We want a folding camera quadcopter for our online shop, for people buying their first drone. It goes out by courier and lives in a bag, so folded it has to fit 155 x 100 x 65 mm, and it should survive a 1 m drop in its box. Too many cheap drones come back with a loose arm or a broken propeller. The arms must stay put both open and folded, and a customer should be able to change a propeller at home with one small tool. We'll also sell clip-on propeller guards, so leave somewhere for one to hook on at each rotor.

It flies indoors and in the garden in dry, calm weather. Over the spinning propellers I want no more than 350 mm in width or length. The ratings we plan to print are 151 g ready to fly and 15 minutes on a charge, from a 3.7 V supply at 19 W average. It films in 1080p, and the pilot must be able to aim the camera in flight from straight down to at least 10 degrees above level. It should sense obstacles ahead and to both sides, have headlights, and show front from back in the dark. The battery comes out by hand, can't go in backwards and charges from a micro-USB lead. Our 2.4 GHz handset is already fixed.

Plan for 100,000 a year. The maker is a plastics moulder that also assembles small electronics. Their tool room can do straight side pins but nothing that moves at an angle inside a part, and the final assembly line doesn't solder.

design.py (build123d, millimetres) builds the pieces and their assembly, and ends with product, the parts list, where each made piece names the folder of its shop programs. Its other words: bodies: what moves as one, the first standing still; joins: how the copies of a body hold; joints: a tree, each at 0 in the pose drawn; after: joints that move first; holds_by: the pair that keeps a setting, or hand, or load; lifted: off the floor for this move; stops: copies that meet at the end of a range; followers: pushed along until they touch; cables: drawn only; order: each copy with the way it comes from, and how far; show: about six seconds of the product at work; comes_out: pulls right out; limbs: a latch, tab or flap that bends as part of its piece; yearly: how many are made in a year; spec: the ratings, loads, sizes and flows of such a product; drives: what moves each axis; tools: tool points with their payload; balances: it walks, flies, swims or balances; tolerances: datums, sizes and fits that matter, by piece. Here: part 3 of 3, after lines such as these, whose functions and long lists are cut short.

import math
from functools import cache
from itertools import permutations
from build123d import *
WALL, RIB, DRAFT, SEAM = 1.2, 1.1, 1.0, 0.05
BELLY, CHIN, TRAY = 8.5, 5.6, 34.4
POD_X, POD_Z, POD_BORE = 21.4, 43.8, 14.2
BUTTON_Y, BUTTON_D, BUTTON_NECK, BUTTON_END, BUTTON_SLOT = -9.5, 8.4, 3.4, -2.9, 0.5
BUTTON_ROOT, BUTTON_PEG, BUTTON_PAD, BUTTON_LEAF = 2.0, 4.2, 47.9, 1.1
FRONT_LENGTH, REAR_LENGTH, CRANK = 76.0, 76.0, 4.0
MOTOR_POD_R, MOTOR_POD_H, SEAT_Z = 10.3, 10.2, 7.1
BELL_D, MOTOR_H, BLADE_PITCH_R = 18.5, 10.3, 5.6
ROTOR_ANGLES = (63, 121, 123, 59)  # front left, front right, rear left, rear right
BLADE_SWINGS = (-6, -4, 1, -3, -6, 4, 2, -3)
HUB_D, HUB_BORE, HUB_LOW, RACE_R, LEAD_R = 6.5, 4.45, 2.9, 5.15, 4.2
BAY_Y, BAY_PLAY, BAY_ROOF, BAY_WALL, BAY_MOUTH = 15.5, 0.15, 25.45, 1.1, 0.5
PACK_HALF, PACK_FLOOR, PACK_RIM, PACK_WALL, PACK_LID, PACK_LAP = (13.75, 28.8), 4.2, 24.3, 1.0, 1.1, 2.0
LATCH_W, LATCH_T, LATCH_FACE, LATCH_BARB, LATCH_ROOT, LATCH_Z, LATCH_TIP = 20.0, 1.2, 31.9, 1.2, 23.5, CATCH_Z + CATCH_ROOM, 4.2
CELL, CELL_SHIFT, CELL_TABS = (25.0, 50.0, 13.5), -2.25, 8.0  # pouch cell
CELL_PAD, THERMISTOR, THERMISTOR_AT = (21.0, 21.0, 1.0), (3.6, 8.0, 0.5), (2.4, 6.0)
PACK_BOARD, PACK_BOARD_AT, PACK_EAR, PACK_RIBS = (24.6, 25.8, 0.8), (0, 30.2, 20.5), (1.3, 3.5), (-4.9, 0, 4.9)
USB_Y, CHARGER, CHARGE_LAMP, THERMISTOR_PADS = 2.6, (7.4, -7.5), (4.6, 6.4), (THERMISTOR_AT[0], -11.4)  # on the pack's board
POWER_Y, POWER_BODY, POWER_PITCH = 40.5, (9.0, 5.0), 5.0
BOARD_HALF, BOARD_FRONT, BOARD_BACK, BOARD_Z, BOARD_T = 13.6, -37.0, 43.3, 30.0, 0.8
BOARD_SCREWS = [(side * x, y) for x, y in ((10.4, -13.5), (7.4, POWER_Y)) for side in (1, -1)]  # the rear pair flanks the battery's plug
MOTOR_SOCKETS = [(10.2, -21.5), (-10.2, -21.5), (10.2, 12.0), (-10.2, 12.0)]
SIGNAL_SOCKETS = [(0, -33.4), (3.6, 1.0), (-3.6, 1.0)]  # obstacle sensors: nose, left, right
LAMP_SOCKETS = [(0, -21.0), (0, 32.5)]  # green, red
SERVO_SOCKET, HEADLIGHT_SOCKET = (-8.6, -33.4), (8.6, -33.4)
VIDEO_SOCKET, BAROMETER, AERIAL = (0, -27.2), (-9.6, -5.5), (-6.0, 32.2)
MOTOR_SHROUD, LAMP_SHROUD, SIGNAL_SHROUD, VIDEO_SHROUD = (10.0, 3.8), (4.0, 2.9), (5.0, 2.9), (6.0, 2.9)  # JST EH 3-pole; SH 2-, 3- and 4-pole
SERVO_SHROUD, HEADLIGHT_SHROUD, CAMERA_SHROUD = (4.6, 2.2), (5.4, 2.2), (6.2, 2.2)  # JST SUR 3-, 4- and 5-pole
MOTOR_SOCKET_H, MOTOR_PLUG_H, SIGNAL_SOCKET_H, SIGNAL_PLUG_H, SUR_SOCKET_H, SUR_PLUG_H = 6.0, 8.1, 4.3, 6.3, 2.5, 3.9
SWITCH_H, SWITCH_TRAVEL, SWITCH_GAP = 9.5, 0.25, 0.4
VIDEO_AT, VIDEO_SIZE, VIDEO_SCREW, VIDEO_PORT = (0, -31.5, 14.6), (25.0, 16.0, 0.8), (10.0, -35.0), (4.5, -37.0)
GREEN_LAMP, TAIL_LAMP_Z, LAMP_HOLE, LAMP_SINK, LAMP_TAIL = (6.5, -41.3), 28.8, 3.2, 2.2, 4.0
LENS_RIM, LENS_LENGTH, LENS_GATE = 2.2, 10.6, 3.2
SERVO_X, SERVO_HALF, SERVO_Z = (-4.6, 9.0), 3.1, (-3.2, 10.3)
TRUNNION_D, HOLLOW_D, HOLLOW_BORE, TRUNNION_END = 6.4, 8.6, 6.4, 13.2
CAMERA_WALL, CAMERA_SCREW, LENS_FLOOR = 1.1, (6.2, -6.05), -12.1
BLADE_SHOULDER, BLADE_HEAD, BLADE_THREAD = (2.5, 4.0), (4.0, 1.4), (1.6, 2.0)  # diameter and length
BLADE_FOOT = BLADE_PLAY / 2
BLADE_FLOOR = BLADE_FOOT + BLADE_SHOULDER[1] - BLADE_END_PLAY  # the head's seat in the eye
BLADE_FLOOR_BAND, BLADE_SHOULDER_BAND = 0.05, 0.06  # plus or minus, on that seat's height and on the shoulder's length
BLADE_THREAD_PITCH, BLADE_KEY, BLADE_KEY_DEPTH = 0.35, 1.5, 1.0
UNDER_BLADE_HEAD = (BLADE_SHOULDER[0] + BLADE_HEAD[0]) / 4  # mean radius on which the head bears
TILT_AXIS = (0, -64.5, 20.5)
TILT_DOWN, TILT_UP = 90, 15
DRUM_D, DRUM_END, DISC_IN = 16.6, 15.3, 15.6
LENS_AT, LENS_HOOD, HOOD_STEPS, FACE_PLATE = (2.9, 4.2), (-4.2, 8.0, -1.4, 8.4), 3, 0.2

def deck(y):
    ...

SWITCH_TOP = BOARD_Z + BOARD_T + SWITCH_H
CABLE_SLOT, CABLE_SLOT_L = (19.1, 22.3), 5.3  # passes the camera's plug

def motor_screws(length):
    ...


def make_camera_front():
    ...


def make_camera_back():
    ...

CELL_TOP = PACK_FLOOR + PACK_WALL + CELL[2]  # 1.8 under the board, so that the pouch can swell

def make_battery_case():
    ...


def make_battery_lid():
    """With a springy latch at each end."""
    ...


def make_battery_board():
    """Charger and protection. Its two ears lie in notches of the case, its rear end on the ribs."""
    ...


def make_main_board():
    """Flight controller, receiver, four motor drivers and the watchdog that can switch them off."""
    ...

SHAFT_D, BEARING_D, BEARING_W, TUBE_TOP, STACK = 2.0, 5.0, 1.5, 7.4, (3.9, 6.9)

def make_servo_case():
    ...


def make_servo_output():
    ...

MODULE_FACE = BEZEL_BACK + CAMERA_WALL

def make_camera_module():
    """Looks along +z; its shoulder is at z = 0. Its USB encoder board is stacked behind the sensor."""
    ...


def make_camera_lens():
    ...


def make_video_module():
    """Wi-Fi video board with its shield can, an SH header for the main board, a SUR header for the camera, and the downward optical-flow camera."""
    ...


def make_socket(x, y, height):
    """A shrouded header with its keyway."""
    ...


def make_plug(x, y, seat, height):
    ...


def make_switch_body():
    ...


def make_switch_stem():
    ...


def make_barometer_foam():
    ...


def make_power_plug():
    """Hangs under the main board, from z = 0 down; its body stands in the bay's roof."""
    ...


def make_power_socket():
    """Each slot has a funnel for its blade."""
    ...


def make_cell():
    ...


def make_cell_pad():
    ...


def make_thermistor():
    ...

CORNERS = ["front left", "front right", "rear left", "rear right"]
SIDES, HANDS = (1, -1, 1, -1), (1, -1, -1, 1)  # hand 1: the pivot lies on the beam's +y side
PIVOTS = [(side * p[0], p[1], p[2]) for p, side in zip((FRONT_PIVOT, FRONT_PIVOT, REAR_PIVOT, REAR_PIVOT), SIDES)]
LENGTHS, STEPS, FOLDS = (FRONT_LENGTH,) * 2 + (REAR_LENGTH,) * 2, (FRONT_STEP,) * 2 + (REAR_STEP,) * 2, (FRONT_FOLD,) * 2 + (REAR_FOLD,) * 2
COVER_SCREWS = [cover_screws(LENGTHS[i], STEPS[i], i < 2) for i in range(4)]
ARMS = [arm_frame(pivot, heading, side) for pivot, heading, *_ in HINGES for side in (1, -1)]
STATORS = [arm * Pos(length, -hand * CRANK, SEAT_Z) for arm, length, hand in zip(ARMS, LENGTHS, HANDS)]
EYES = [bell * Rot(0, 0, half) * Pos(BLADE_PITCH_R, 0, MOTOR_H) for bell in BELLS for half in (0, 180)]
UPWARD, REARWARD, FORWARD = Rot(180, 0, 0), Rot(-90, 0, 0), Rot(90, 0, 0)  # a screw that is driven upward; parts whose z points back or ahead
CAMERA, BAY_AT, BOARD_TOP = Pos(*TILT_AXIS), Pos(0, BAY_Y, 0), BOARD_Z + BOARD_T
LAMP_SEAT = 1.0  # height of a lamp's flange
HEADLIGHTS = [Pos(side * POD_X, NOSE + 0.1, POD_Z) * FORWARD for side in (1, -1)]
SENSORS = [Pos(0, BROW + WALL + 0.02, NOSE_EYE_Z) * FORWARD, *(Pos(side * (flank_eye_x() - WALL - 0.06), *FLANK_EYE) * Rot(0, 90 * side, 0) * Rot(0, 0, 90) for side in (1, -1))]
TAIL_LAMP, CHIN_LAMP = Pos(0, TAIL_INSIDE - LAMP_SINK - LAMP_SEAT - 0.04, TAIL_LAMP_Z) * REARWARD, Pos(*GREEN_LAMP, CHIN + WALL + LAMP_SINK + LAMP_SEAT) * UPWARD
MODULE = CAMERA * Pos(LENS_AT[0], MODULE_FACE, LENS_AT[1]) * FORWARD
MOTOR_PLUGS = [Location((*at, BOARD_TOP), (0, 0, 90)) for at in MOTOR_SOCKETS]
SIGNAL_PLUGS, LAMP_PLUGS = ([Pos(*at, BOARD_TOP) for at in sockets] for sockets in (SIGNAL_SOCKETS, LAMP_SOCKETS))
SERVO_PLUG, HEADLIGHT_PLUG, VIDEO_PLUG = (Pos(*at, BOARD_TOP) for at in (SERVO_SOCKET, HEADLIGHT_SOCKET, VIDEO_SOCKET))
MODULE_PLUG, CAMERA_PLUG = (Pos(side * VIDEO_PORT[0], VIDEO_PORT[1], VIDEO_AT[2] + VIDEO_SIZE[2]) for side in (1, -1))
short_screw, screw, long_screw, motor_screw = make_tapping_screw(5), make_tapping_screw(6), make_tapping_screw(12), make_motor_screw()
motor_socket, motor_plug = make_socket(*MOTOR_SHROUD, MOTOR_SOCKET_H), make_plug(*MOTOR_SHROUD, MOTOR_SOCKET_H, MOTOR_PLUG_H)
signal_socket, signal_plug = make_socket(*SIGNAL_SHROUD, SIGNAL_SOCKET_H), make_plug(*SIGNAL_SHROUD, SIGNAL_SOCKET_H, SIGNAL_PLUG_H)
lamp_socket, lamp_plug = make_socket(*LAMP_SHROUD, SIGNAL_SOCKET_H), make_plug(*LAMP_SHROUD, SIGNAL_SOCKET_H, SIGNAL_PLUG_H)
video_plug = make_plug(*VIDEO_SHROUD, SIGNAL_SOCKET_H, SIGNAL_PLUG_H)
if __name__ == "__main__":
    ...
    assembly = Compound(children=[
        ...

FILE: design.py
        CAMERA * Rot(0, 90, 0) * Pos(0, 0, DISC_IN + WALL) * short_screw,  # Horn screw-1
        CAMERA * make_camera_front(),  # Camera front-1
        CAMERA * make_camera_back(),  # Camera back-1
        *[CAMERA * Pos(side * CAMERA_SCREW[0], WALL, CAMERA_SCREW[1]) * REARWARD * screw for side in (1, -1)],  # Camera screw
        MODULE * make_camera_module(),  # Camera module-1
        MODULE * make_camera_lens(),  # Camera lens-1
        CAMERA * make_servo_case(),  # Servo case-1
        CAMERA * Rot(0, 90, 0) * make_servo_output(),  # Servo output-1
        Pos(*VIDEO_AT) * make_video_module(),  # Video module-1
        *[Pos(side * VIDEO_SCREW[0], VIDEO_SCREW[1], VIDEO_AT[2] + VIDEO_SIZE[2]) * short_screw for side in (1, -1)],  # Video screw
        Pos(0, 0, BOARD_Z) * make_main_board(),  # Main board-1
        *[Pos(*at, BOARD_TOP) * short_screw for at in BOARD_SCREWS],  # Board screw
        *[at * motor_socket for at in MOTOR_PLUGS],  # Motor socket
        *[at * motor_plug for at in MOTOR_PLUGS],  # Motor plug
        *[at * signal_socket for at in SIGNAL_PLUGS],  # Signal socket
        *[at * signal_plug for at in SIGNAL_PLUGS],  # Signal plug
        *[at * lamp_socket for at in LAMP_PLUGS],  # Lamp socket
        *[at * lamp_plug for at in LAMP_PLUGS],  # Lamp plug
        SERVO_PLUG * make_socket(*SERVO_SHROUD, SUR_SOCKET_H),  # Servo socket-1
        SERVO_PLUG * make_plug(*SERVO_SHROUD, SUR_SOCKET_H, SUR_PLUG_H),  # Servo plug-1
        HEADLIGHT_PLUG * make_socket(*HEADLIGHT_SHROUD, SUR_SOCKET_H),  # Headlight socket-1
        HEADLIGHT_PLUG * make_plug(*HEADLIGHT_SHROUD, SUR_SOCKET_H, SUR_PLUG_H),  # Headlight plug-1
        VIDEO_PLUG * make_socket(*VIDEO_SHROUD, SIGNAL_SOCKET_H),  # Video socket-1

        *[at * video_plug for at in (VIDEO_PLUG, MODULE_PLUG)],  # Video plug
        CAMERA_PLUG * make_plug(*CAMERA_SHROUD, SUR_SOCKET_H, SUR_PLUG_H),  # Camera plug-1
        Pos(0, BUTTON_Y, BOARD_TOP) * make_switch_body(),  # Switch body-1
        Pos(0, BUTTON_Y, BOARD_TOP) * make_switch_stem(),  # Switch stem-1
        Pos(*BAROMETER, BOARD_TOP) * make_barometer_foam(),  # Barometer foam-1
        Pos(0, POWER_Y, BOARD_Z) * make_power_plug(),  # Power plug-1
        BAY_AT * make_battery_case(),  # Battery case-1
        BAY_AT * make_battery_lid(),  # Battery lid-1
        BAY_AT * Pos(0, CELL_SHIFT, PACK_FLOOR + PACK_WALL) * make_cell(),  # Cell-1
        BAY_AT * Pos(0, CELL_SHIFT + (CELL[1] - CELL_PAD[1]) / 2, CELL_TOP) * make_cell_pad(),  # Cell pad-1
        Pos(*THERMISTOR_AT, CELL_TOP) * make_thermistor(),  # Thermistor-1
        Pos(*PACK_BOARD_AT) * make_battery_board(),  # Battery board-1
        Pos(0, POWER_Y, PACK_BOARD_AT[2] + PACK_BOARD[2]) * make_power_socket(),  # Power socket-1
    ])


# ---------------------------------------------------------------- the product

def copies(name, *numbers):
    return [f"{name}-{n}" for n in numbers]


def place(location, point=(0, 0, 0)):
    return [round(v, 2) for v in (location * Pos(*point)).position]


def heading(location, way):
    return [round(a - b, 3) for a, b in zip((location * Pos(*way)).position, location.position)]


def made(folder, material, finish, **more):
    return {"folder": folder, "material": material, "finish": finish, **more}


def bought(name, grams, material, finish, **more):
    return {"bought": name, "grams": grams, "material": material, "finish": finish, **more}


def tapped(x, y, top, bottom):
    return {"male": False, "d": 1.6, "pitch": 0.35, "from": [x, y, top], "to": [x, y, bottom]}


GREY, BLACK = "#96979c plastic", "#1c1c1e plastic"
MOTOR, SERVO = "brushless outrunner motor 1503, 3600 rpm/V, 3.7 V 3 A, 9 slots 12 poles", "micro servo 1.7 g, 3.7 V, geared, 20 mN m, splined output"
CAMERA_UNIT, SWITCH = "USB camera module 1080p with MJPEG encoder and 60 degree lens, 3.3 V 0.12 A", "tactile switch 6 x 6 x 9.5, 12 V 50 mA"
ARM_NAMES, COVER_NAMES = [f"{c.capitalize()} arm" for c in CORNERS], [f"{c.capitalize()} cover" for c in CORNERS]
BLADE_COPIES = copies("Blade A", 1, 2) + copies("Blade B", 1, 2, 3, 4) + copies("Blade A", 3, 4)
BLADE_JOINTS = [f"{c} blade {k}" for c in CORNERS for k in (1, 2)]
BLADE_RANGE = 132
UP, DOWN, AHEAD, ASTERN = [0, 0, 1], [0, 0, -1], [0, -1, 0], [0, 1, 0]


def stator_parts(i):
    return [f"Motor base-{i + 1}", f"Motor stator-{i + 1}", *copies("Motor bearing", 2 * i + 1, 2 * i + 2)]


def bell_parts(i):
    return [f"Motor bell-{i + 1}", f"Motor magnets-{i + 1}", f"Motor clip-{i + 1}"]


def arm_screws(i):
    before = sum(map(len, COVER_SCREWS[:i]))
    return copies("Motor screw", 3 * i + 1, 3 * i + 2, 3 * i + 3), copies("Cover screw", *(before + k + 1 for k in range(len(COVER_SCREWS[i]))))


def stowed(i, spun=0):
    """Joint values that lay both blades of a rotor back along their arm, a little outboard. A rear bell is turned so that its blades nest beside the waist."""
    back = math.degrees(math.atan2(*heading(ARMS[i], (-1, 0, 0))[1::-1]))
    turn, splay = ((back - HANDS[i] * 41 - ROTOR_ANGLES[i] + 90) % 180 - 90, 11) if i > 1 else (0, 2)
    blades = {BLADE_JOINTS[2 * i + k]: round((back + HANDS[i] * splay - ROTOR_ANGLES[i] - turn - 180 * k - BLADE_SWINGS[2 * i + k] + 180) % 360 - 180) for k in (0, 1)}
    return {f"{CORNERS[i]} rotor": spun - round(HANDS[i] * turn), **blades}


def folded(*corners):
    return {f"{CORNERS[i]} fold": FOLDS[i] for i in corners}


def arm_group(i):
    motor_screws_, cover_screws_ = arm_screws(i)
    return {"group": CORNERS[i], "steps": [
        {"put": [f"{ARM_NAMES[i]}-1"]}, {"put": stator_parts(i) + bell_parts(i), "from": UP, "travel": 10}, {"put": motor_screws_, "from": DOWN, "travel": 12},
        {"put": [f"{COVER_NAMES[i]}-1"], "from": DOWN, "travel": 10}, {"put": cover_screws_, "from": DOWN, "travel": 10}]}


PACK = ["Battery case-1", "Battery lid-1", "Cell-1", "Cell pad-1", "Thermistor-1", "Battery board-1", "Power socket-1"]
SOCKETS = copies("Motor socket", 1, 2, 3, 4) + copies("Signal socket", 1, 2, 3) + copies("Lamp socket", 1, 2) + ["Servo socket-1", "Headlight socket-1", "Video socket-1"]
PLUGS = [name.replace("socket", "plug") for name in SOCKETS]
TOP_PLUGS = copies("Signal plug", 2, 3) + ["Lamp plug-2"]  # on the service loops of the upper shell
LATCH_TURN, BUTTON_TURN = 6.0, 3.2
LEAD_D, CORE_D, CORE_PITCH, PIN_PITCH, SUR_PITCH = 0.8, 0.5, 0.6, 2.5, 0.8  # 28 AWG silicone wire; 32 AWG cores
CORE_COLOURS = ("black rubber", "red plastic", "white plastic", "yellow plastic")  # ground, supply and signals, from pin 1, which lies toward +x


def cable(diameter, finish, start, end, *runs):
    """Runs of (body, place, points); the cable leaves along start, arrives along end and bends evenly between."""
    points = [(body, Vector(place(at, p))) for body, at, run in runs for p in run]
    chords = [b - a for (_, a), (_, b) in zip(points, points[1:])]
    ways = [Vector(start), *(u.normalized() * v.length + v.normalized() * u.length for u, v in zip(chords, chords[1:])), Vector(end)]
    return {"d": diameter, "finish": finish, "through": [[body, [round(v, 2) for v in p], [round(v, 3) for v in way.normalized()]] for (body, p), way in zip(points, ways)]}


def over_and_down(source, at, top, radius):
    """Points of an arch that comes from the side of source and drops straight into a plug."""
    side = (Vector(*source[:2]) - Vector(*at)).normalized()
    return [(*tuple(Vector(*at) + side * (radius * (1 - math.cos(math.radians(a)))))[:2], top + radius * math.sin(math.radians(a))) for a in (90, 45, 0)]


def motor_lead(i, k):
    """One phase: down through the seat, along the channel, round the hub and up out of the eye to its plug."""
    length, step, side, z = LENGTHS[i], STEPS[i], SIDES[i], 6.2 + 0.85 * k
    y, beside = 0.9 * k - CRANK, 3.3 - CRANK
    race = lambda angle, z: (*tuple(Vector(LEAD_R, 0).rotate(Axis.Z, angle))[:2], z)
    in_arm = [(length - 5.3, y, SEAT_Z + STACK[0] - 1), (length - 5.4, y, SEAT_Z), (length - 6.7, y, 4.6), (length - 9.6, y, 3.3), (length - 14, (y + beside) / 2, 3.6 + 0.4 * k), (length - 20, beside, z - 1.4), (step + 7, beside, z - 0.4),
              (step - 4, beside, z), (10, -0.2, z), (6, 0.6, z), race(40, z + 0.2), race(80, z + 1.5), race(118, z + 3.9)]
    pin = (MOTOR_SOCKETS[i][0], MOTOR_SOCKETS[i][1] + PIN_PITCH * k)
    if i < 2:
        inside = [(side * 19.8, -26.2 + 0.8 * k, 44.4 + 0.5 * k)]
    else:
        inside = [(side * 20.6, 29.6 + 0.6 * k, 22.6 + 0.7 * k), (side * 16.6, 26.4 + k, 28.4), (side * 15.3, 22.6 + 1.2 * k, 35)]
    inside += over_and_down(inside[-1], pin, BOARD_TOP + MOTOR_PLUG_H, 4.2)
    return cable(LEAD_D, ("black rubber", "white plastic", "red plastic")[k], DOWN, DOWN,
                 (f"{CORNERS[i]} arm", ARMS[i], [(x, HANDS[i] * y, z) for x, y, z in in_arm]), ("fuselage", Pos(), inside))


def signal_leads(count, start, points, socket, first_across=(), plug_h=SIGNAL_PLUG_H, ground=1):
    """Cores side by side, which end in the plug on a socket. They lie along x, save at the first points, with the ground toward +x (1) or -x (-1)."""
    way = [*points, *over_and_down(points[-1], socket, BOARD_TOP + plug_h, 4.2)]
    across = [*first_across, *[(1, 0, 0)] * len(way)]
    return [cable(CORE_D, CORE_COLOURS[k], start, DOWN, ("fuselage", Pos(), [Vector(p) + Vector(u) * (ground * CORE_PITCH * ((count - 1) / 2 - k)) for p, u in zip(way, across)])) for k in range(count)]


def through_cheek(row, shift):
    """From the tilt axis through the hollow trunnion, round the end of its key and up into the nose; a core keeps its place in the bundle."""
    x, y = -sum(CABLE_SLOT) / 2 - 0.2, 6.4
    way = [Vector(p) for p in [(-TRUNNION_END, 0, 0), (-16.5, 0, -0.3), (-20.4, 0, -1.2), (-23.0, 1.6, -1.9), (-23.5, 4.4, -1.9), (-22.2, y - 0.1, -0.2), (x - 0.2, y, 3), (x, y, 6), (x, y, 10), (x, y, 15.4), (x + 0.6, y + 1.8, 18.6)]]
    offset, points = Vector(0, row, shift), []
    for before, here, after in zip(way[:1] + way, way, way[1:] + way[-1:]):
        along = (after - before).normalized()
        offset = (offset - along * offset.dot(along)).normalized() * offset.length
        points.append(here + offset)
    return ("fuselage", CAMERA, points)


def servo_lead(k):
    shift = CORE_PITCH * (1 - k)
    beside, pin = (-17.5, -50, 40.8 - shift), (SERVO_SOCKET[0] + SUR_PITCH * (1 - k), SERVO_SOCKET[1])
    return cable(CORE_D, CORE_COLOURS[k], [-1, 0, 0], DOWN, ("camera", CAMERA, [(SERVO_X[0], CORE_PITCH / 2, shift)]), through_cheek(CORE_PITCH / 2, shift),
                 ("fuselage", Pos(), [beside, *over_and_down(beside, pin, BOARD_TOP + SUR_PLUG_H, 4.2)]))


def camera_lead(k):
    """Ground, supply and the USB pair, from the camera's encoder to its plug on the video module, whose fifth pole stays empty."""
    shift = CORE_PITCH * (1.5 - k)
    in_camera = [(LENS_AT[0] - 4.2, MODULE_FACE + 6, LENS_AT[1]), (-4.6, -4.7, 3.6), (-7.4, -3.0, 1.6), (-10, -0.9, 0.3)]
    return cable(CORE_D, CORE_COLOURS[k], [-1, 0, 0], DOWN, ("camera", CAMERA * Pos(0, 0, shift), in_camera), through_cheek(-CORE_PITCH / 2, shift),
                 ("fuselage", Pos(shift, 0, 0), [(-15.5, -52, 40.2), (-9.5, -45, 38.8), (-6, -40.6, 33), (-4.9, -38.8, 27)]), ("fuselage", CAMERA_PLUG, [(SUR_PITCH * (2 - k), 0, SUR_PLUG_H)]))


SENSOR_LOOP = [(8.6, 2.8, 35.8), (4.8, 8.5, 35.2), (4.2, 19, 35), (3.9, 22.6, 38.4), (3.6, 19, 41.8)]
LAMP_LOOP = [(0, 44.5, 31.4), (0.6, 42.4, 33.9), (3.4, 37, 34.6), (4.2, 32, 34.6), (0.4, 25, 34.6), (0, 17, 34.8), (0, 13.6, 38.2), (0, 17, 41.6)]
THERMISTOR_LEAD = [(0, THERMISTOR_AT[1] + THERMISTOR[1] / 2, CELL_TOP + THERMISTOR[2] / 2), *((0, PACK_BOARD_AT[1] + THERMISTOR_PADS[1] - back, PACK_BOARD_AT[2] + PACK_BOARD[2] + lift) for back, lift in ((3, 0.35), (0, 0.2)))]
CABLES = [
    *(motor_lead(i, k) for i in range(4) for k in (-1, 0, 1)),
    *(servo_lead(k) for k in range(3)), *(camera_lead(k) for k in range(4)),
    *signal_leads(4, UP, [place(MODULE_PLUG, (0, 0, SIGNAL_PLUG_H)), (4, -38.8, 27), (3.6, -39.6, 34), (3.4, -37.6, 41), (2.6, -34, 42.4)], VIDEO_SOCKET),
    *signal_leads(3, ASTERN, [place(SENSORS[0], (0, 0, -2.6)), (0, -52, 43)], SIGNAL_SOCKETS[0]),
    *(core for at, side in zip(HEADLIGHTS, (1, -1)) for core in signal_leads(
        2, ASTERN, [place(at, (0, 0, -LENS_LENGTH - LAMP_SEAT - LAMP_TAIL)), (side * 19, -54, POD_Z), (8 * side + 4, -44, 43)],
        (HEADLIGHT_SOCKET[0] + SUR_PITCH * side, HEADLIGHT_SOCKET[1]), plug_h=SUR_PLUG_H, ground=-side)),
    *signal_leads(2, UP, [place(CHIN_LAMP, (0, 0, -LAMP_TAIL)), (*GREEN_LAMP, 35), (6, -38.6, 42.4), (4, -31, 43.4)], LAMP_SOCKETS[0]),
    # What sits in the upper shell has a service loop, so that the shell can be lifted and unplugged
    *(core for at, side, socket in zip(SENSORS[1:], (1, -1), SIGNAL_SOCKETS[1:]) for core in signal_leads(
        3, [-side, 0, 0], [place(at, (0, 0, -2.6)), *((side * x, y, z) for x, y, z in SENSOR_LOOP)], socket, [(0, side, 0), (0.5, 0.85 * side, 0)])),
    *signal_leads(2, UP, [place(TAIL_LAMP, (0, -0.25, 0.8 - LAMP_TAIL)), *LAMP_LOOP], LAMP_SOCKETS[1]),
    cable(0.6, "grey plastic", UP, AHEAD, ("fuselage", Pos(*AERIAL, BOARD_TOP), [(0, 0, 0), (0, -0.4, 4), (0, -4.5, 7.6), (0, -25, 9.5)])),  # quarter-wave aerial
    *(cable(0.2, "nickel", ASTERN, UP, ("battery", Pos(x, BAY_Y + CELL_SHIFT + CELL[1] / 2, PACK_BOARD_AT[2]), [(0, 0, -6), (0, 2.6, -3.4), (0, 2.6, 0)])) for x in (CELL_TABS, -CELL_TABS)),
    *(cable(0.4, "black rubber", ASTERN, ASTERN, ("battery", Pos(THERMISTOR_AT[0] + x, 0, 0), THERMISTOR_LEAD)) for x in (0.9, -0.9)),
]

product = {
    "name": "Folding camera quadcopter",
    "yearly": 100000,
    "balances": True,
    "pieces": {
        "Lower shell": made("lower_shell", "ABS", GREY), "Upper shell": made("upper_shell", "ABS", GREY), "Nose cowl": made("nose_cowl", "ABS", GREY),
        "Headlight lens": made("headlight_lens", "PC", "#929de0 plastic"),  # tinted, and lets the light through
        **{name: made(name.lower().replace(" ", "_"), "PC-ABS", GREY) for name in ARM_NAMES},
        **{name: made(name.lower().replace(" ", "_"), "ABS", GREY) for name in COVER_NAMES + ["Power button", "Left cheek", "Right cheek", "Battery case", "Battery lid"]},
        "Trunnion": made("trunnion", "acetal (POM)", BLACK), "Hollow trunnion": made("hollow_trunnion", "acetal (POM)", BLACK),
        "Camera front": made("camera_front", "ABS", BLACK), "Camera back": made("camera_back", "ABS", BLACK),
        "Blade A": made("blade_a", "PA6", "#29292b plastic"), "Blade B": made("blade_b", "PA6", "#29292b plastic"),
        # Blade and motor screws come with a thread-locking patch
        "Blade screw": made("blade_screw", "bolt steel 23MnB4", "blackened steel", threads=[{"male": True, "d": 1.6, "pitch": BLADE_THREAD_PITCH, "from": [0, 0, -BLADE_THREAD_PITCH], "to": [0, 0, -BLADE_THREAD[1]]}]),
        "Detent leaf": made("detent_leaf", "stainless spring steel 301", "stainless steel", flexible=True),
        "Spring washer": bought("curved spring washer 4.3 x 8 x 0.15, free height 0.85, 6 N at 0.5", 0.04, "stainless spring steel 301", "stainless steel", flexible=True),
        "Main board": made("main_board", "FR4", "#1f5a36 plastic"), "Battery board": made("battery_board", "FR4", "#1f5a36 plastic"),
        "Motor base": bought(MOTOR, 0.9, "aluminium", "black paint", threads=[tapped(x, y + CRANK, 0, 1.9) for x, y in motor_screws(0)]),
        "Motor stator": bought(MOTOR, 3.2, "copper", "copper"), "Motor bearing": bought(MOTOR, 0.15, "steel", "steel"),
        "Motor bell": bought(MOTOR, 2.2, "steel", "nickel", threads=[tapped(x, 0, MOTOR_H, MOTOR_H - BLADE_THREAD[1]) for x in (BLADE_PITCH_R, -BLADE_PITCH_R)]),
        "Motor magnets": bought(MOTOR, 0.9, "steel", "blackened steel"), "Motor clip": bought(MOTOR, 0.03, "steel", "blackened steel"),
        "Servo case": bought(SERVO, 1.6, "ABS", "#2a3f8f plastic"), "Servo output": bought(SERVO, 0.1, "acetal (POM)", "white plastic"),
        "Camera module": bought(CAMERA_UNIT, 0.9, "PC", BLACK), "Camera lens": bought(CAMERA_UNIT, 0.05, "glass", "#8a7fe0 plastic"),
        "Video module": bought("Wi-Fi video module with USB camera input and optical-flow camera, 3.7 V 0.4 A", 2.6, "FR4", "#23456e plastic"),
        "Obstacle sensor": bought("infrared obstacle sensor, 3.3 V 20 mA", 0.25, "PC", "#0c0c0e plastic"),
        "Headlight": {"bought": "LED 3", "finish": "white plastic"}, "Red lamp": {"bought": "LED 3", "finish": "red plastic"}, "Green lamp": {"bought": "LED 3", "finish": "green plastic"},
        "Cell": bought("lithium-polymer pouch cell 13.5 x 25 x 50, 3.7 V 1750 mAh 15 C", 33.1, "aluminium", "aluminium"),
        "Thermistor": bought("film NTC thermistor 68k, B 4050, with leads", 0.03, "PET", "#c98a2b plastic"),
        "Cell pad": bought("self-adhesive foam pad 21 x 21 x 1", 0.04, "foam", "black rubber"), "Barometer foam": bought("self-adhesive open-cell foam cap 5 x 5 x 3", 0.01, "foam", "black rubber"),
        "Power plug": bought("blade battery plug, 2-pole, 15 A", 0.4, "PA6", BLACK), "Power socket": bought("blade battery socket, 2-pole, 15 A", 0.3, "PA6", BLACK),
        "Motor socket": bought("JST EH header B3B-EH-A, 3-pole, 3 A", 0.2, "PA6", "white plastic"), "Motor plug": bought("JST EH plug EHR-3, 3 A, with crimp contacts", 0.15, "PA6", "white plastic"),
        "Signal socket": bought("JST SH header BM03B-SRSS, 3-pole", 0.06, "PA6", "#e8dfc4 plastic"), "Signal plug": bought("JST SH plug SHR-03V with leads", 0.03, "PA6", "white plastic"),
        "Lamp socket": bought("JST SH header BM02B-SRSS, 2-pole", 0.05, "PA6", "#e8dfc4 plastic"), "Lamp plug": bought("JST SH plug SHR-02V with leads", 0.02, "PA6", "white plastic"),
        "Servo socket": bought("JST SUR header BM03B-SURS, 3-pole, 0.5 A", 0.03, "PA6", "#e8dfc4 plastic"), "Servo plug": bought("JST SUR plug 03SUR-32S with leads", 0.02, "PA6", "white plastic"),
        "Headlight socket": bought("JST SUR header BM04B-SURS, 4-pole, 0.5 A", 0.04, "PA6", "#e8dfc4 plastic"), "Headlight plug": bought("JST SUR plug 04SUR-32S with leads", 0.02, "PA6", "white plastic"),
        "Video socket": bought("JST SH header BM04B-SRSS, 4-pole", 0.07, "PA6", "#e8dfc4 plastic"), "Video plug": bought("JST SH plug SHR-04V with leads", 0.04, "PA6", "white plastic"),
        "Camera plug": bought("JST SUR plug 05SUR-32S with leads", 0.03, "PA6", "white plastic"),
        "Switch body": bought(SWITCH, 0.25, "PA6", BLACK), "Switch stem": bought(SWITCH, 0.07, "PA6", BLACK),
        "Hinge screw": {"bought": "TAPPING 1.7x12"}, "Motor screw": {"bought": "ISO7045 M1.6x3"},
        **{f"{name} screw": {"bought": "TAPPING 1.7x6"} for name in ("Shell", "Cheek", "Camera")}, **{f"{name} screw": {"bought": "TAPPING 1.7x5"} for name in ("Cover", "Video", "Board", "Nose", "Horn")},
    },
    "bodies": {
        "fuselage": ["Lower shell-1"],
        **{f"{c} arm": [f"{ARM_NAMES[i]}-1", f"{COVER_NAMES[i]}-1", *stator_parts(i), *arm_screws(i)[0], *arm_screws(i)[1]] for i, c in enumerate(CORNERS)},
        **{f"{c} rotor": bell_parts(i) + copies("Blade screw", 2 * i + 1, 2 * i + 2) for i, c in enumerate(CORNERS)},
        **{joint: [copy] for joint, copy in zip(BLADE_JOINTS, BLADE_COPIES)},
        "camera": ["Camera front-1", "Camera back-1", "Camera module-1", "Camera lens-1", "Servo case-1", *copies("Camera screw", 1, 2)],
        "battery": PACK,
        "switch stem": ["Switch stem-1"],
    },
    "joins": [
        *([f"Headlight lens-{n}", other, "glue"] for n in (1, 2) for other in ("Nose cowl-1", f"Headlight-{n}")),
        ["Obstacle sensor-1", "Nose cowl-1", "glue"], *([part, "Upper shell-1", "glue"] for part in ("Obstacle sensor-2", "Obstacle sensor-3", "Red lamp-1")),
        ["Power button-1", "Upper shell-1", "glue"], ["Green lamp-1", "Lower shell-1", "glue"], ["Camera module-1", "Camera front-1", "glue"], ["Camera lens-1", "Camera module-1", "glue"], ["Barometer foam-1", "Main board-1", "glue"],
        *([part, "Main board-1", "solder"] for part in SOCKETS + ["Switch body-1", "Power plug-1"]),
        *([plug, socket, "press"] for plug, socket in zip(PLUGS, SOCKETS)),  # held by their contacts and friction lock, and pulled off by hand
        *([plug, "Video module-1", "press"] for plug in ("Video plug-2", "Camera plug-1")),
        ["Trunnion-1", "Servo output-1", "press"], ["Trunnion-1", "Left cheek-1", "press"], ["Hollow trunnion-1", "Right cheek-1", "press"],
        ["Power socket-1", "Battery board-1", "solder"],
        ["Battery lid-1", "Battery case-1", "glue"],  # solvent cement, on the rim and the lapped lips
        *([part, "Cell-1", "glue"] for part in ("Battery case-1", "Cell pad-1", "Thermistor-1")),  # by adhesive tape
    ],
    "joints": [
        # The leaf presses with 4 N in a notch and 10 N between the two, and holds about 70 N mm; the washer only takes up the end play
        *({"name": f"{c} fold", "type": "hinge", "on": "fuselage", "moves": f"{c} arm", "at": list(PIVOTS[i]), "axis": [0, 0, HANDS[i]], "range": [0, FOLDS[i]], "lifted": True,
           "holds_by": [f"Detent leaf-{i + 1}", f"{ARM_NAMES[i]}-1"], "after": stowed(i) if i > 1 else {**stowed(i), **stowed(i + 2), **folded(i + 2)}} for i, c in enumerate(CORNERS)),
        *({"name": f"{c} rotor", "type": "hinge", "on": f"{c} arm", "moves": f"{c} rotor", "at": place(STATORS[i]), "axis": [0, 0, -HANDS[i]]} for i, c in enumerate(CORNERS)),
        # A blade is free until it meets its partner; in flight it is thrown straight
        *({"name": joint, "type": "hinge", "on": f"{CORNERS[k // 2]} rotor", "moves": joint, "at": place(EYES[k]), "axis": UP,
           "range": [-BLADE_RANGE - BLADE_SWINGS[k], BLADE_RANGE - BLADE_SWINGS[k]], "holds_by": "load"} for k, joint in enumerate(BLADE_JOINTS)),
        {"name": "camera tilt", "type": "hinge", "on": "fuselage", "moves": "camera", "at": list(TILT_AXIS), "axis": [-1, 0, 0], "range": [-TILT_DOWN, TILT_UP]},
        {"name": "battery", "type": "slide", "on": "fuselage", "moves": "battery", "at": [0, BAY_Y, BELLY], "axis": DOWN, "range": [0, 30], "comes_out": True, "lifted": True,
         "holds_by": ["Battery lid-1", "Lower shell-1"], "after": {"front latch": LATCH_TURN, "rear latch": LATCH_TURN}},
        {"name": "switch", "type": "slide", "on": "fuselage", "moves": "switch stem", "at": [0, BUTTON_Y, SWITCH_TOP], "axis": DOWN, "range": [0, SWITCH_TRAVEL],
         "holds_by": ["Switch stem-1", "Switch body-1"]},
    ],
    "stops": [{"joint": f"{c} fold", "at": at, "between": [f"{ARM_NAMES[i]}-1", "Upper shell-1" if i < 2 else "Lower shell-1"]} for i, c in enumerate(CORNERS) for at in (0, FOLDS[i])],
    "limbs": [
        {"name": "power button", "of": "Power button-1", "box": [[-BUTTON_D, BUTTON_Y - BUTTON_D, SWITCH_TOP - 1], [BUTTON_D, BUTTON_ROOT - 1, deck(BUTTON_Y) + 2]],
         "at": [0, BUTTON_ROOT - 1, BUTTON_PAD - BUTTON_LEAF / 2], "axis": [1, 0, 0], "range": [0, BUTTON_TURN]},
        *({"name": name, "of": "Battery lid-1", "box": [[-LATCH_W, min(way * 30, way * 34), LATCH_TIP - 1], [LATCH_W, max(way * 30, way * 34), LATCH_ROOT - 0.5]],
           "at": [0, BAY_Y + way * (LATCH_FACE - LATCH_T / 2), LATCH_ROOT - 0.5], "axis": [-way, 0, 0], "range": [0, LATCH_TURN]} for name, way in (("front latch", -1), ("rear latch", 1))),
    ],
    # The blades must swing freely under their screws' heads, also when the nylon has taken up water
    "tolerances": {
        "Blade screw": {"datums": [[UNDER_BLADE_HEAD, 0, BLADE_SHOULDER[1]]], "features": [{"at": [(BLADE_THREAD[0] + BLADE_SHOULDER[0]) / 4, 0, 0], "place": BLADE_SHOULDER_BAND}]},
        **{name: {"datums": [[UNDER_BLADE_HEAD, 0, BLADE_FOOT]], "features": [{"at": [UNDER_BLADE_HEAD, 0, BLADE_FLOOR], "place": BLADE_FLOOR_BAND}]} for name in ("Blade A", "Blade B")},
    },
    "followers": [{"joint": "switch", "between": ["Switch stem-1", "Power button-1"], "toward": -1}],
    "drives": [
        *({"joint": f"{c} rotor", "by": [f"Motor stator-{i + 1}", f"Motor bell-{i + 1}"], "rated": 0.005, "peak": 0.0075, "speed": 58000} for i, c in enumerate(CORNERS)),
        {"joint": "camera tilt", "by": ["Servo output-1", "Servo case-1"], "rated": 0.008, "peak": 0.02, "speed": 500},
    ],
    "tools": [{"on": "Camera lens-1", "at": place(MODULE, (0, 0, 1.95)), "payload_kg": 0}],
    # Cell rail: the pack, 3.7 V, 6.2 A in a hover and 13 A peak, by its nickel tabs, three pairs of protection switches (they open from 21 A), 20 A fuse and the 15 A blade plug to the main board.
    # Charging: 5 V by micro-USB to a 1 A step-down charger in the pack; the thermistor taped on the cell stops it at 45 C.
    # Each motor: its own controller and three half bridges on the cell rail, 2.6 A at full throttle and 3 A peak, by three leads through its arm to a JST EH header.
    # Switched cell rail, 0.8 A: the tilt servo (three wires through the right trunnion, to a 3-pole JST SUR header) and the video module (four wires), which feeds the camera and takes its video by USB (four wires through the right trunnion, to a 5-pole JST SUR header).
    # 3.3 V rail, regulator on the main board, 0.25 A: flight controller, inertial sensor, barometer, receiver, the three obstacle sensors (3-pole JST SH), the two status lamps (2-pole SH) and the headlights (one 4-pole SUR).
    # The power button latches the last two rails. The stop comes by radio: the controllers drop all twelve bridges. There are no brakes or encoders.
    # Watchdog: one timer for each of the five controllers, reset from its main loop. If one runs out, a latch pulls the common enable line of all twelve bridges low until the power is switched off and on; without 3.3 V the line is low too.
    "cables": CABLES,
    # Leads come with their plugs on. A motor's plug drops through the slot in its seat, and its wires are laid into the channel and through the slit in the eye;
    # the plugs of camera and servo pass the hollow trunnion, the right cheek and the slot in the cowl.
    "order": [
        *(arm_group(i) for i in range(4)),
        {"group": "camera", "steps": [
            {"put": ["Camera front-1"]}, {"put": ["Camera module-1", "Camera lens-1"], "from": ASTERN, "travel": 16}, {"put": ["Servo case-1", "Servo output-1"], "from": ASTERN, "travel": 8},
            {"put": ["Camera back-1"], "from": ASTERN, "travel": 8}, {"put": copies("Camera screw", 1, 2), "from": ASTERN, "travel": 16},
            {"put": ["Trunnion-1"], "from": [1, 0, 0], "travel": 6}, {"put": ["Horn screw-1"], "from": [1, 0, 0], "travel": 11}, {"put": ["Hollow trunnion-1"], "from": [-1, 0, 0], "travel": 6},
            {"put": ["Left cheek-1"], "from": [1, 0, 0], "travel": 5}, {"put": ["Right cheek-1"], "from": [-1, 0, 0], "travel": 5}]},
        {"group": "nose", "steps": [
            {"put": ["Nose cowl-1"]}, {"put": ["Obstacle sensor-1"], "from": ASTERN, "travel": 20}, {"put": copies("Headlight lens", 1, 2), "from": AHEAD, "travel": 14},
            {"put": copies("Headlight", 1, 2), "from": ASTERN, "travel": 22}, {"put": ["@camera"], "from": AHEAD, "travel": 28}, {"put": copies("Cheek screw", 1, 2), "from": AHEAD, "travel": 22}]},
        {"group": "top", "steps": [
            {"put": ["Upper shell-1"]}, {"put": ["Obstacle sensor-2"], "path": [[-6, 0, 0], [0, 0, -25]]}, {"put": ["Obstacle sensor-3"], "path": [[6, 0, 0], [0, 0, -25]]},
            {"put": ["Red lamp-1"], "path": [[0, -6, 0], [0, 0, -16]]}, {"put": ["Power button-1"], "from": DOWN, "travel": 38}]},
        {"group": "board", "steps": [
            {"put": ["Main board-1"]}, {"put": ["Power plug-1"], "from": DOWN, "travel": 5}, {"put": SOCKETS + ["Barometer foam-1"], "from": UP, "travel": 5},
            {"put": ["Switch body-1", "Switch stem-1"], "from": UP, "travel": 5}]},
        {"group": "pack board", "steps": [{"put": ["Battery board-1"]}, {"put": ["Power socket-1"], "from": UP, "travel": 5}]},
        {"group": "battery", "steps": [
            {"put": ["Battery case-1"]}, {"put": ["Cell-1"], "from": UP, "travel": 22}, {"put": ["Cell pad-1", "Thermistor-1"], "from": UP, "travel": 8},
            {"put": ["@pack board"], "from": UP, "travel": 8}, {"put": ["Battery lid-1"], "from": UP, "travel": 22}]},
        {"put": ["Lower shell-1"]},
        {"put": ["Green lamp-1"], "from": UP, "travel": 42}, {"put": ["Video module-1"], "from": UP, "travel": 40}, {"put": copies("Video screw", 1, 2), "from": UP, "travel": 36},
        {"put": copies("Spring washer", 1, 2, 3, 4), "from": UP, "travel": 9}, *({"put": [f"@{c}"], "from": UP, "travel": 12} for c in CORNERS[::-1]),
        {"put": copies("Detent leaf", 1, 2, 3, 4), "from": UP, "travel": 12},
        {"put": ["@nose"], "from": AHEAD, "travel": 14}, {"put": copies("Nose screw", 1, 2), "from": UP, "travel": 20}, {"put": ["Video plug-2", "Camera plug-1"], "from": UP, "travel": 30},
        {"put": ["@board"], "from": UP, "travel": 25}, {"put": copies("Board screw", 1, 2, 3, 4), "from": UP, "travel": 16},
        {"put": [plug for plug in PLUGS if plug not in TOP_PLUGS], "from": UP, "travel": 14}, {"put": TOP_PLUGS, "from": UP, "travel": 14},
        {"put": ["@top"], "from": UP, "travel": 40}, {"put": copies("Hinge screw", 1, 2, 3, 4) + copies("Shell screw", 1, 2), "from": DOWN, "travel": 16},
        {"put": BLADE_COPIES, "from": UP, "travel": 8}, {"put": copies("Blade screw", *range(1, 9)), "from": UP, "travel": 10},
        {"put": ["@battery"], "from": DOWN, "travel": 22},
    ],
    "show": [
        {"light": True, "seconds": 0.3},
        {"move": {**{f"{c} rotor": 1080 for c in CORNERS}, "camera tilt": -TILT_DOWN}, "seconds": 1.5, "steady": True},
        {"move": {**{f"{c} rotor": 2160 for c in CORNERS}, "camera tilt": TILT_UP}, "seconds": 1.4, "steady": True},
        {"move": {**{joint: value for i in range(4) for joint, value in stowed(i, 2160).items()}, "camera tilt": 0}, "seconds": 0.8},
        {"move": folded(2, 3), "seconds": 1.1}, {"move": folded(0, 1), "seconds": 1.1},
    ],
    "spec": {"grams": 151, "volts": 3.7, "watts": 19, "run_hours": 0.25},
}
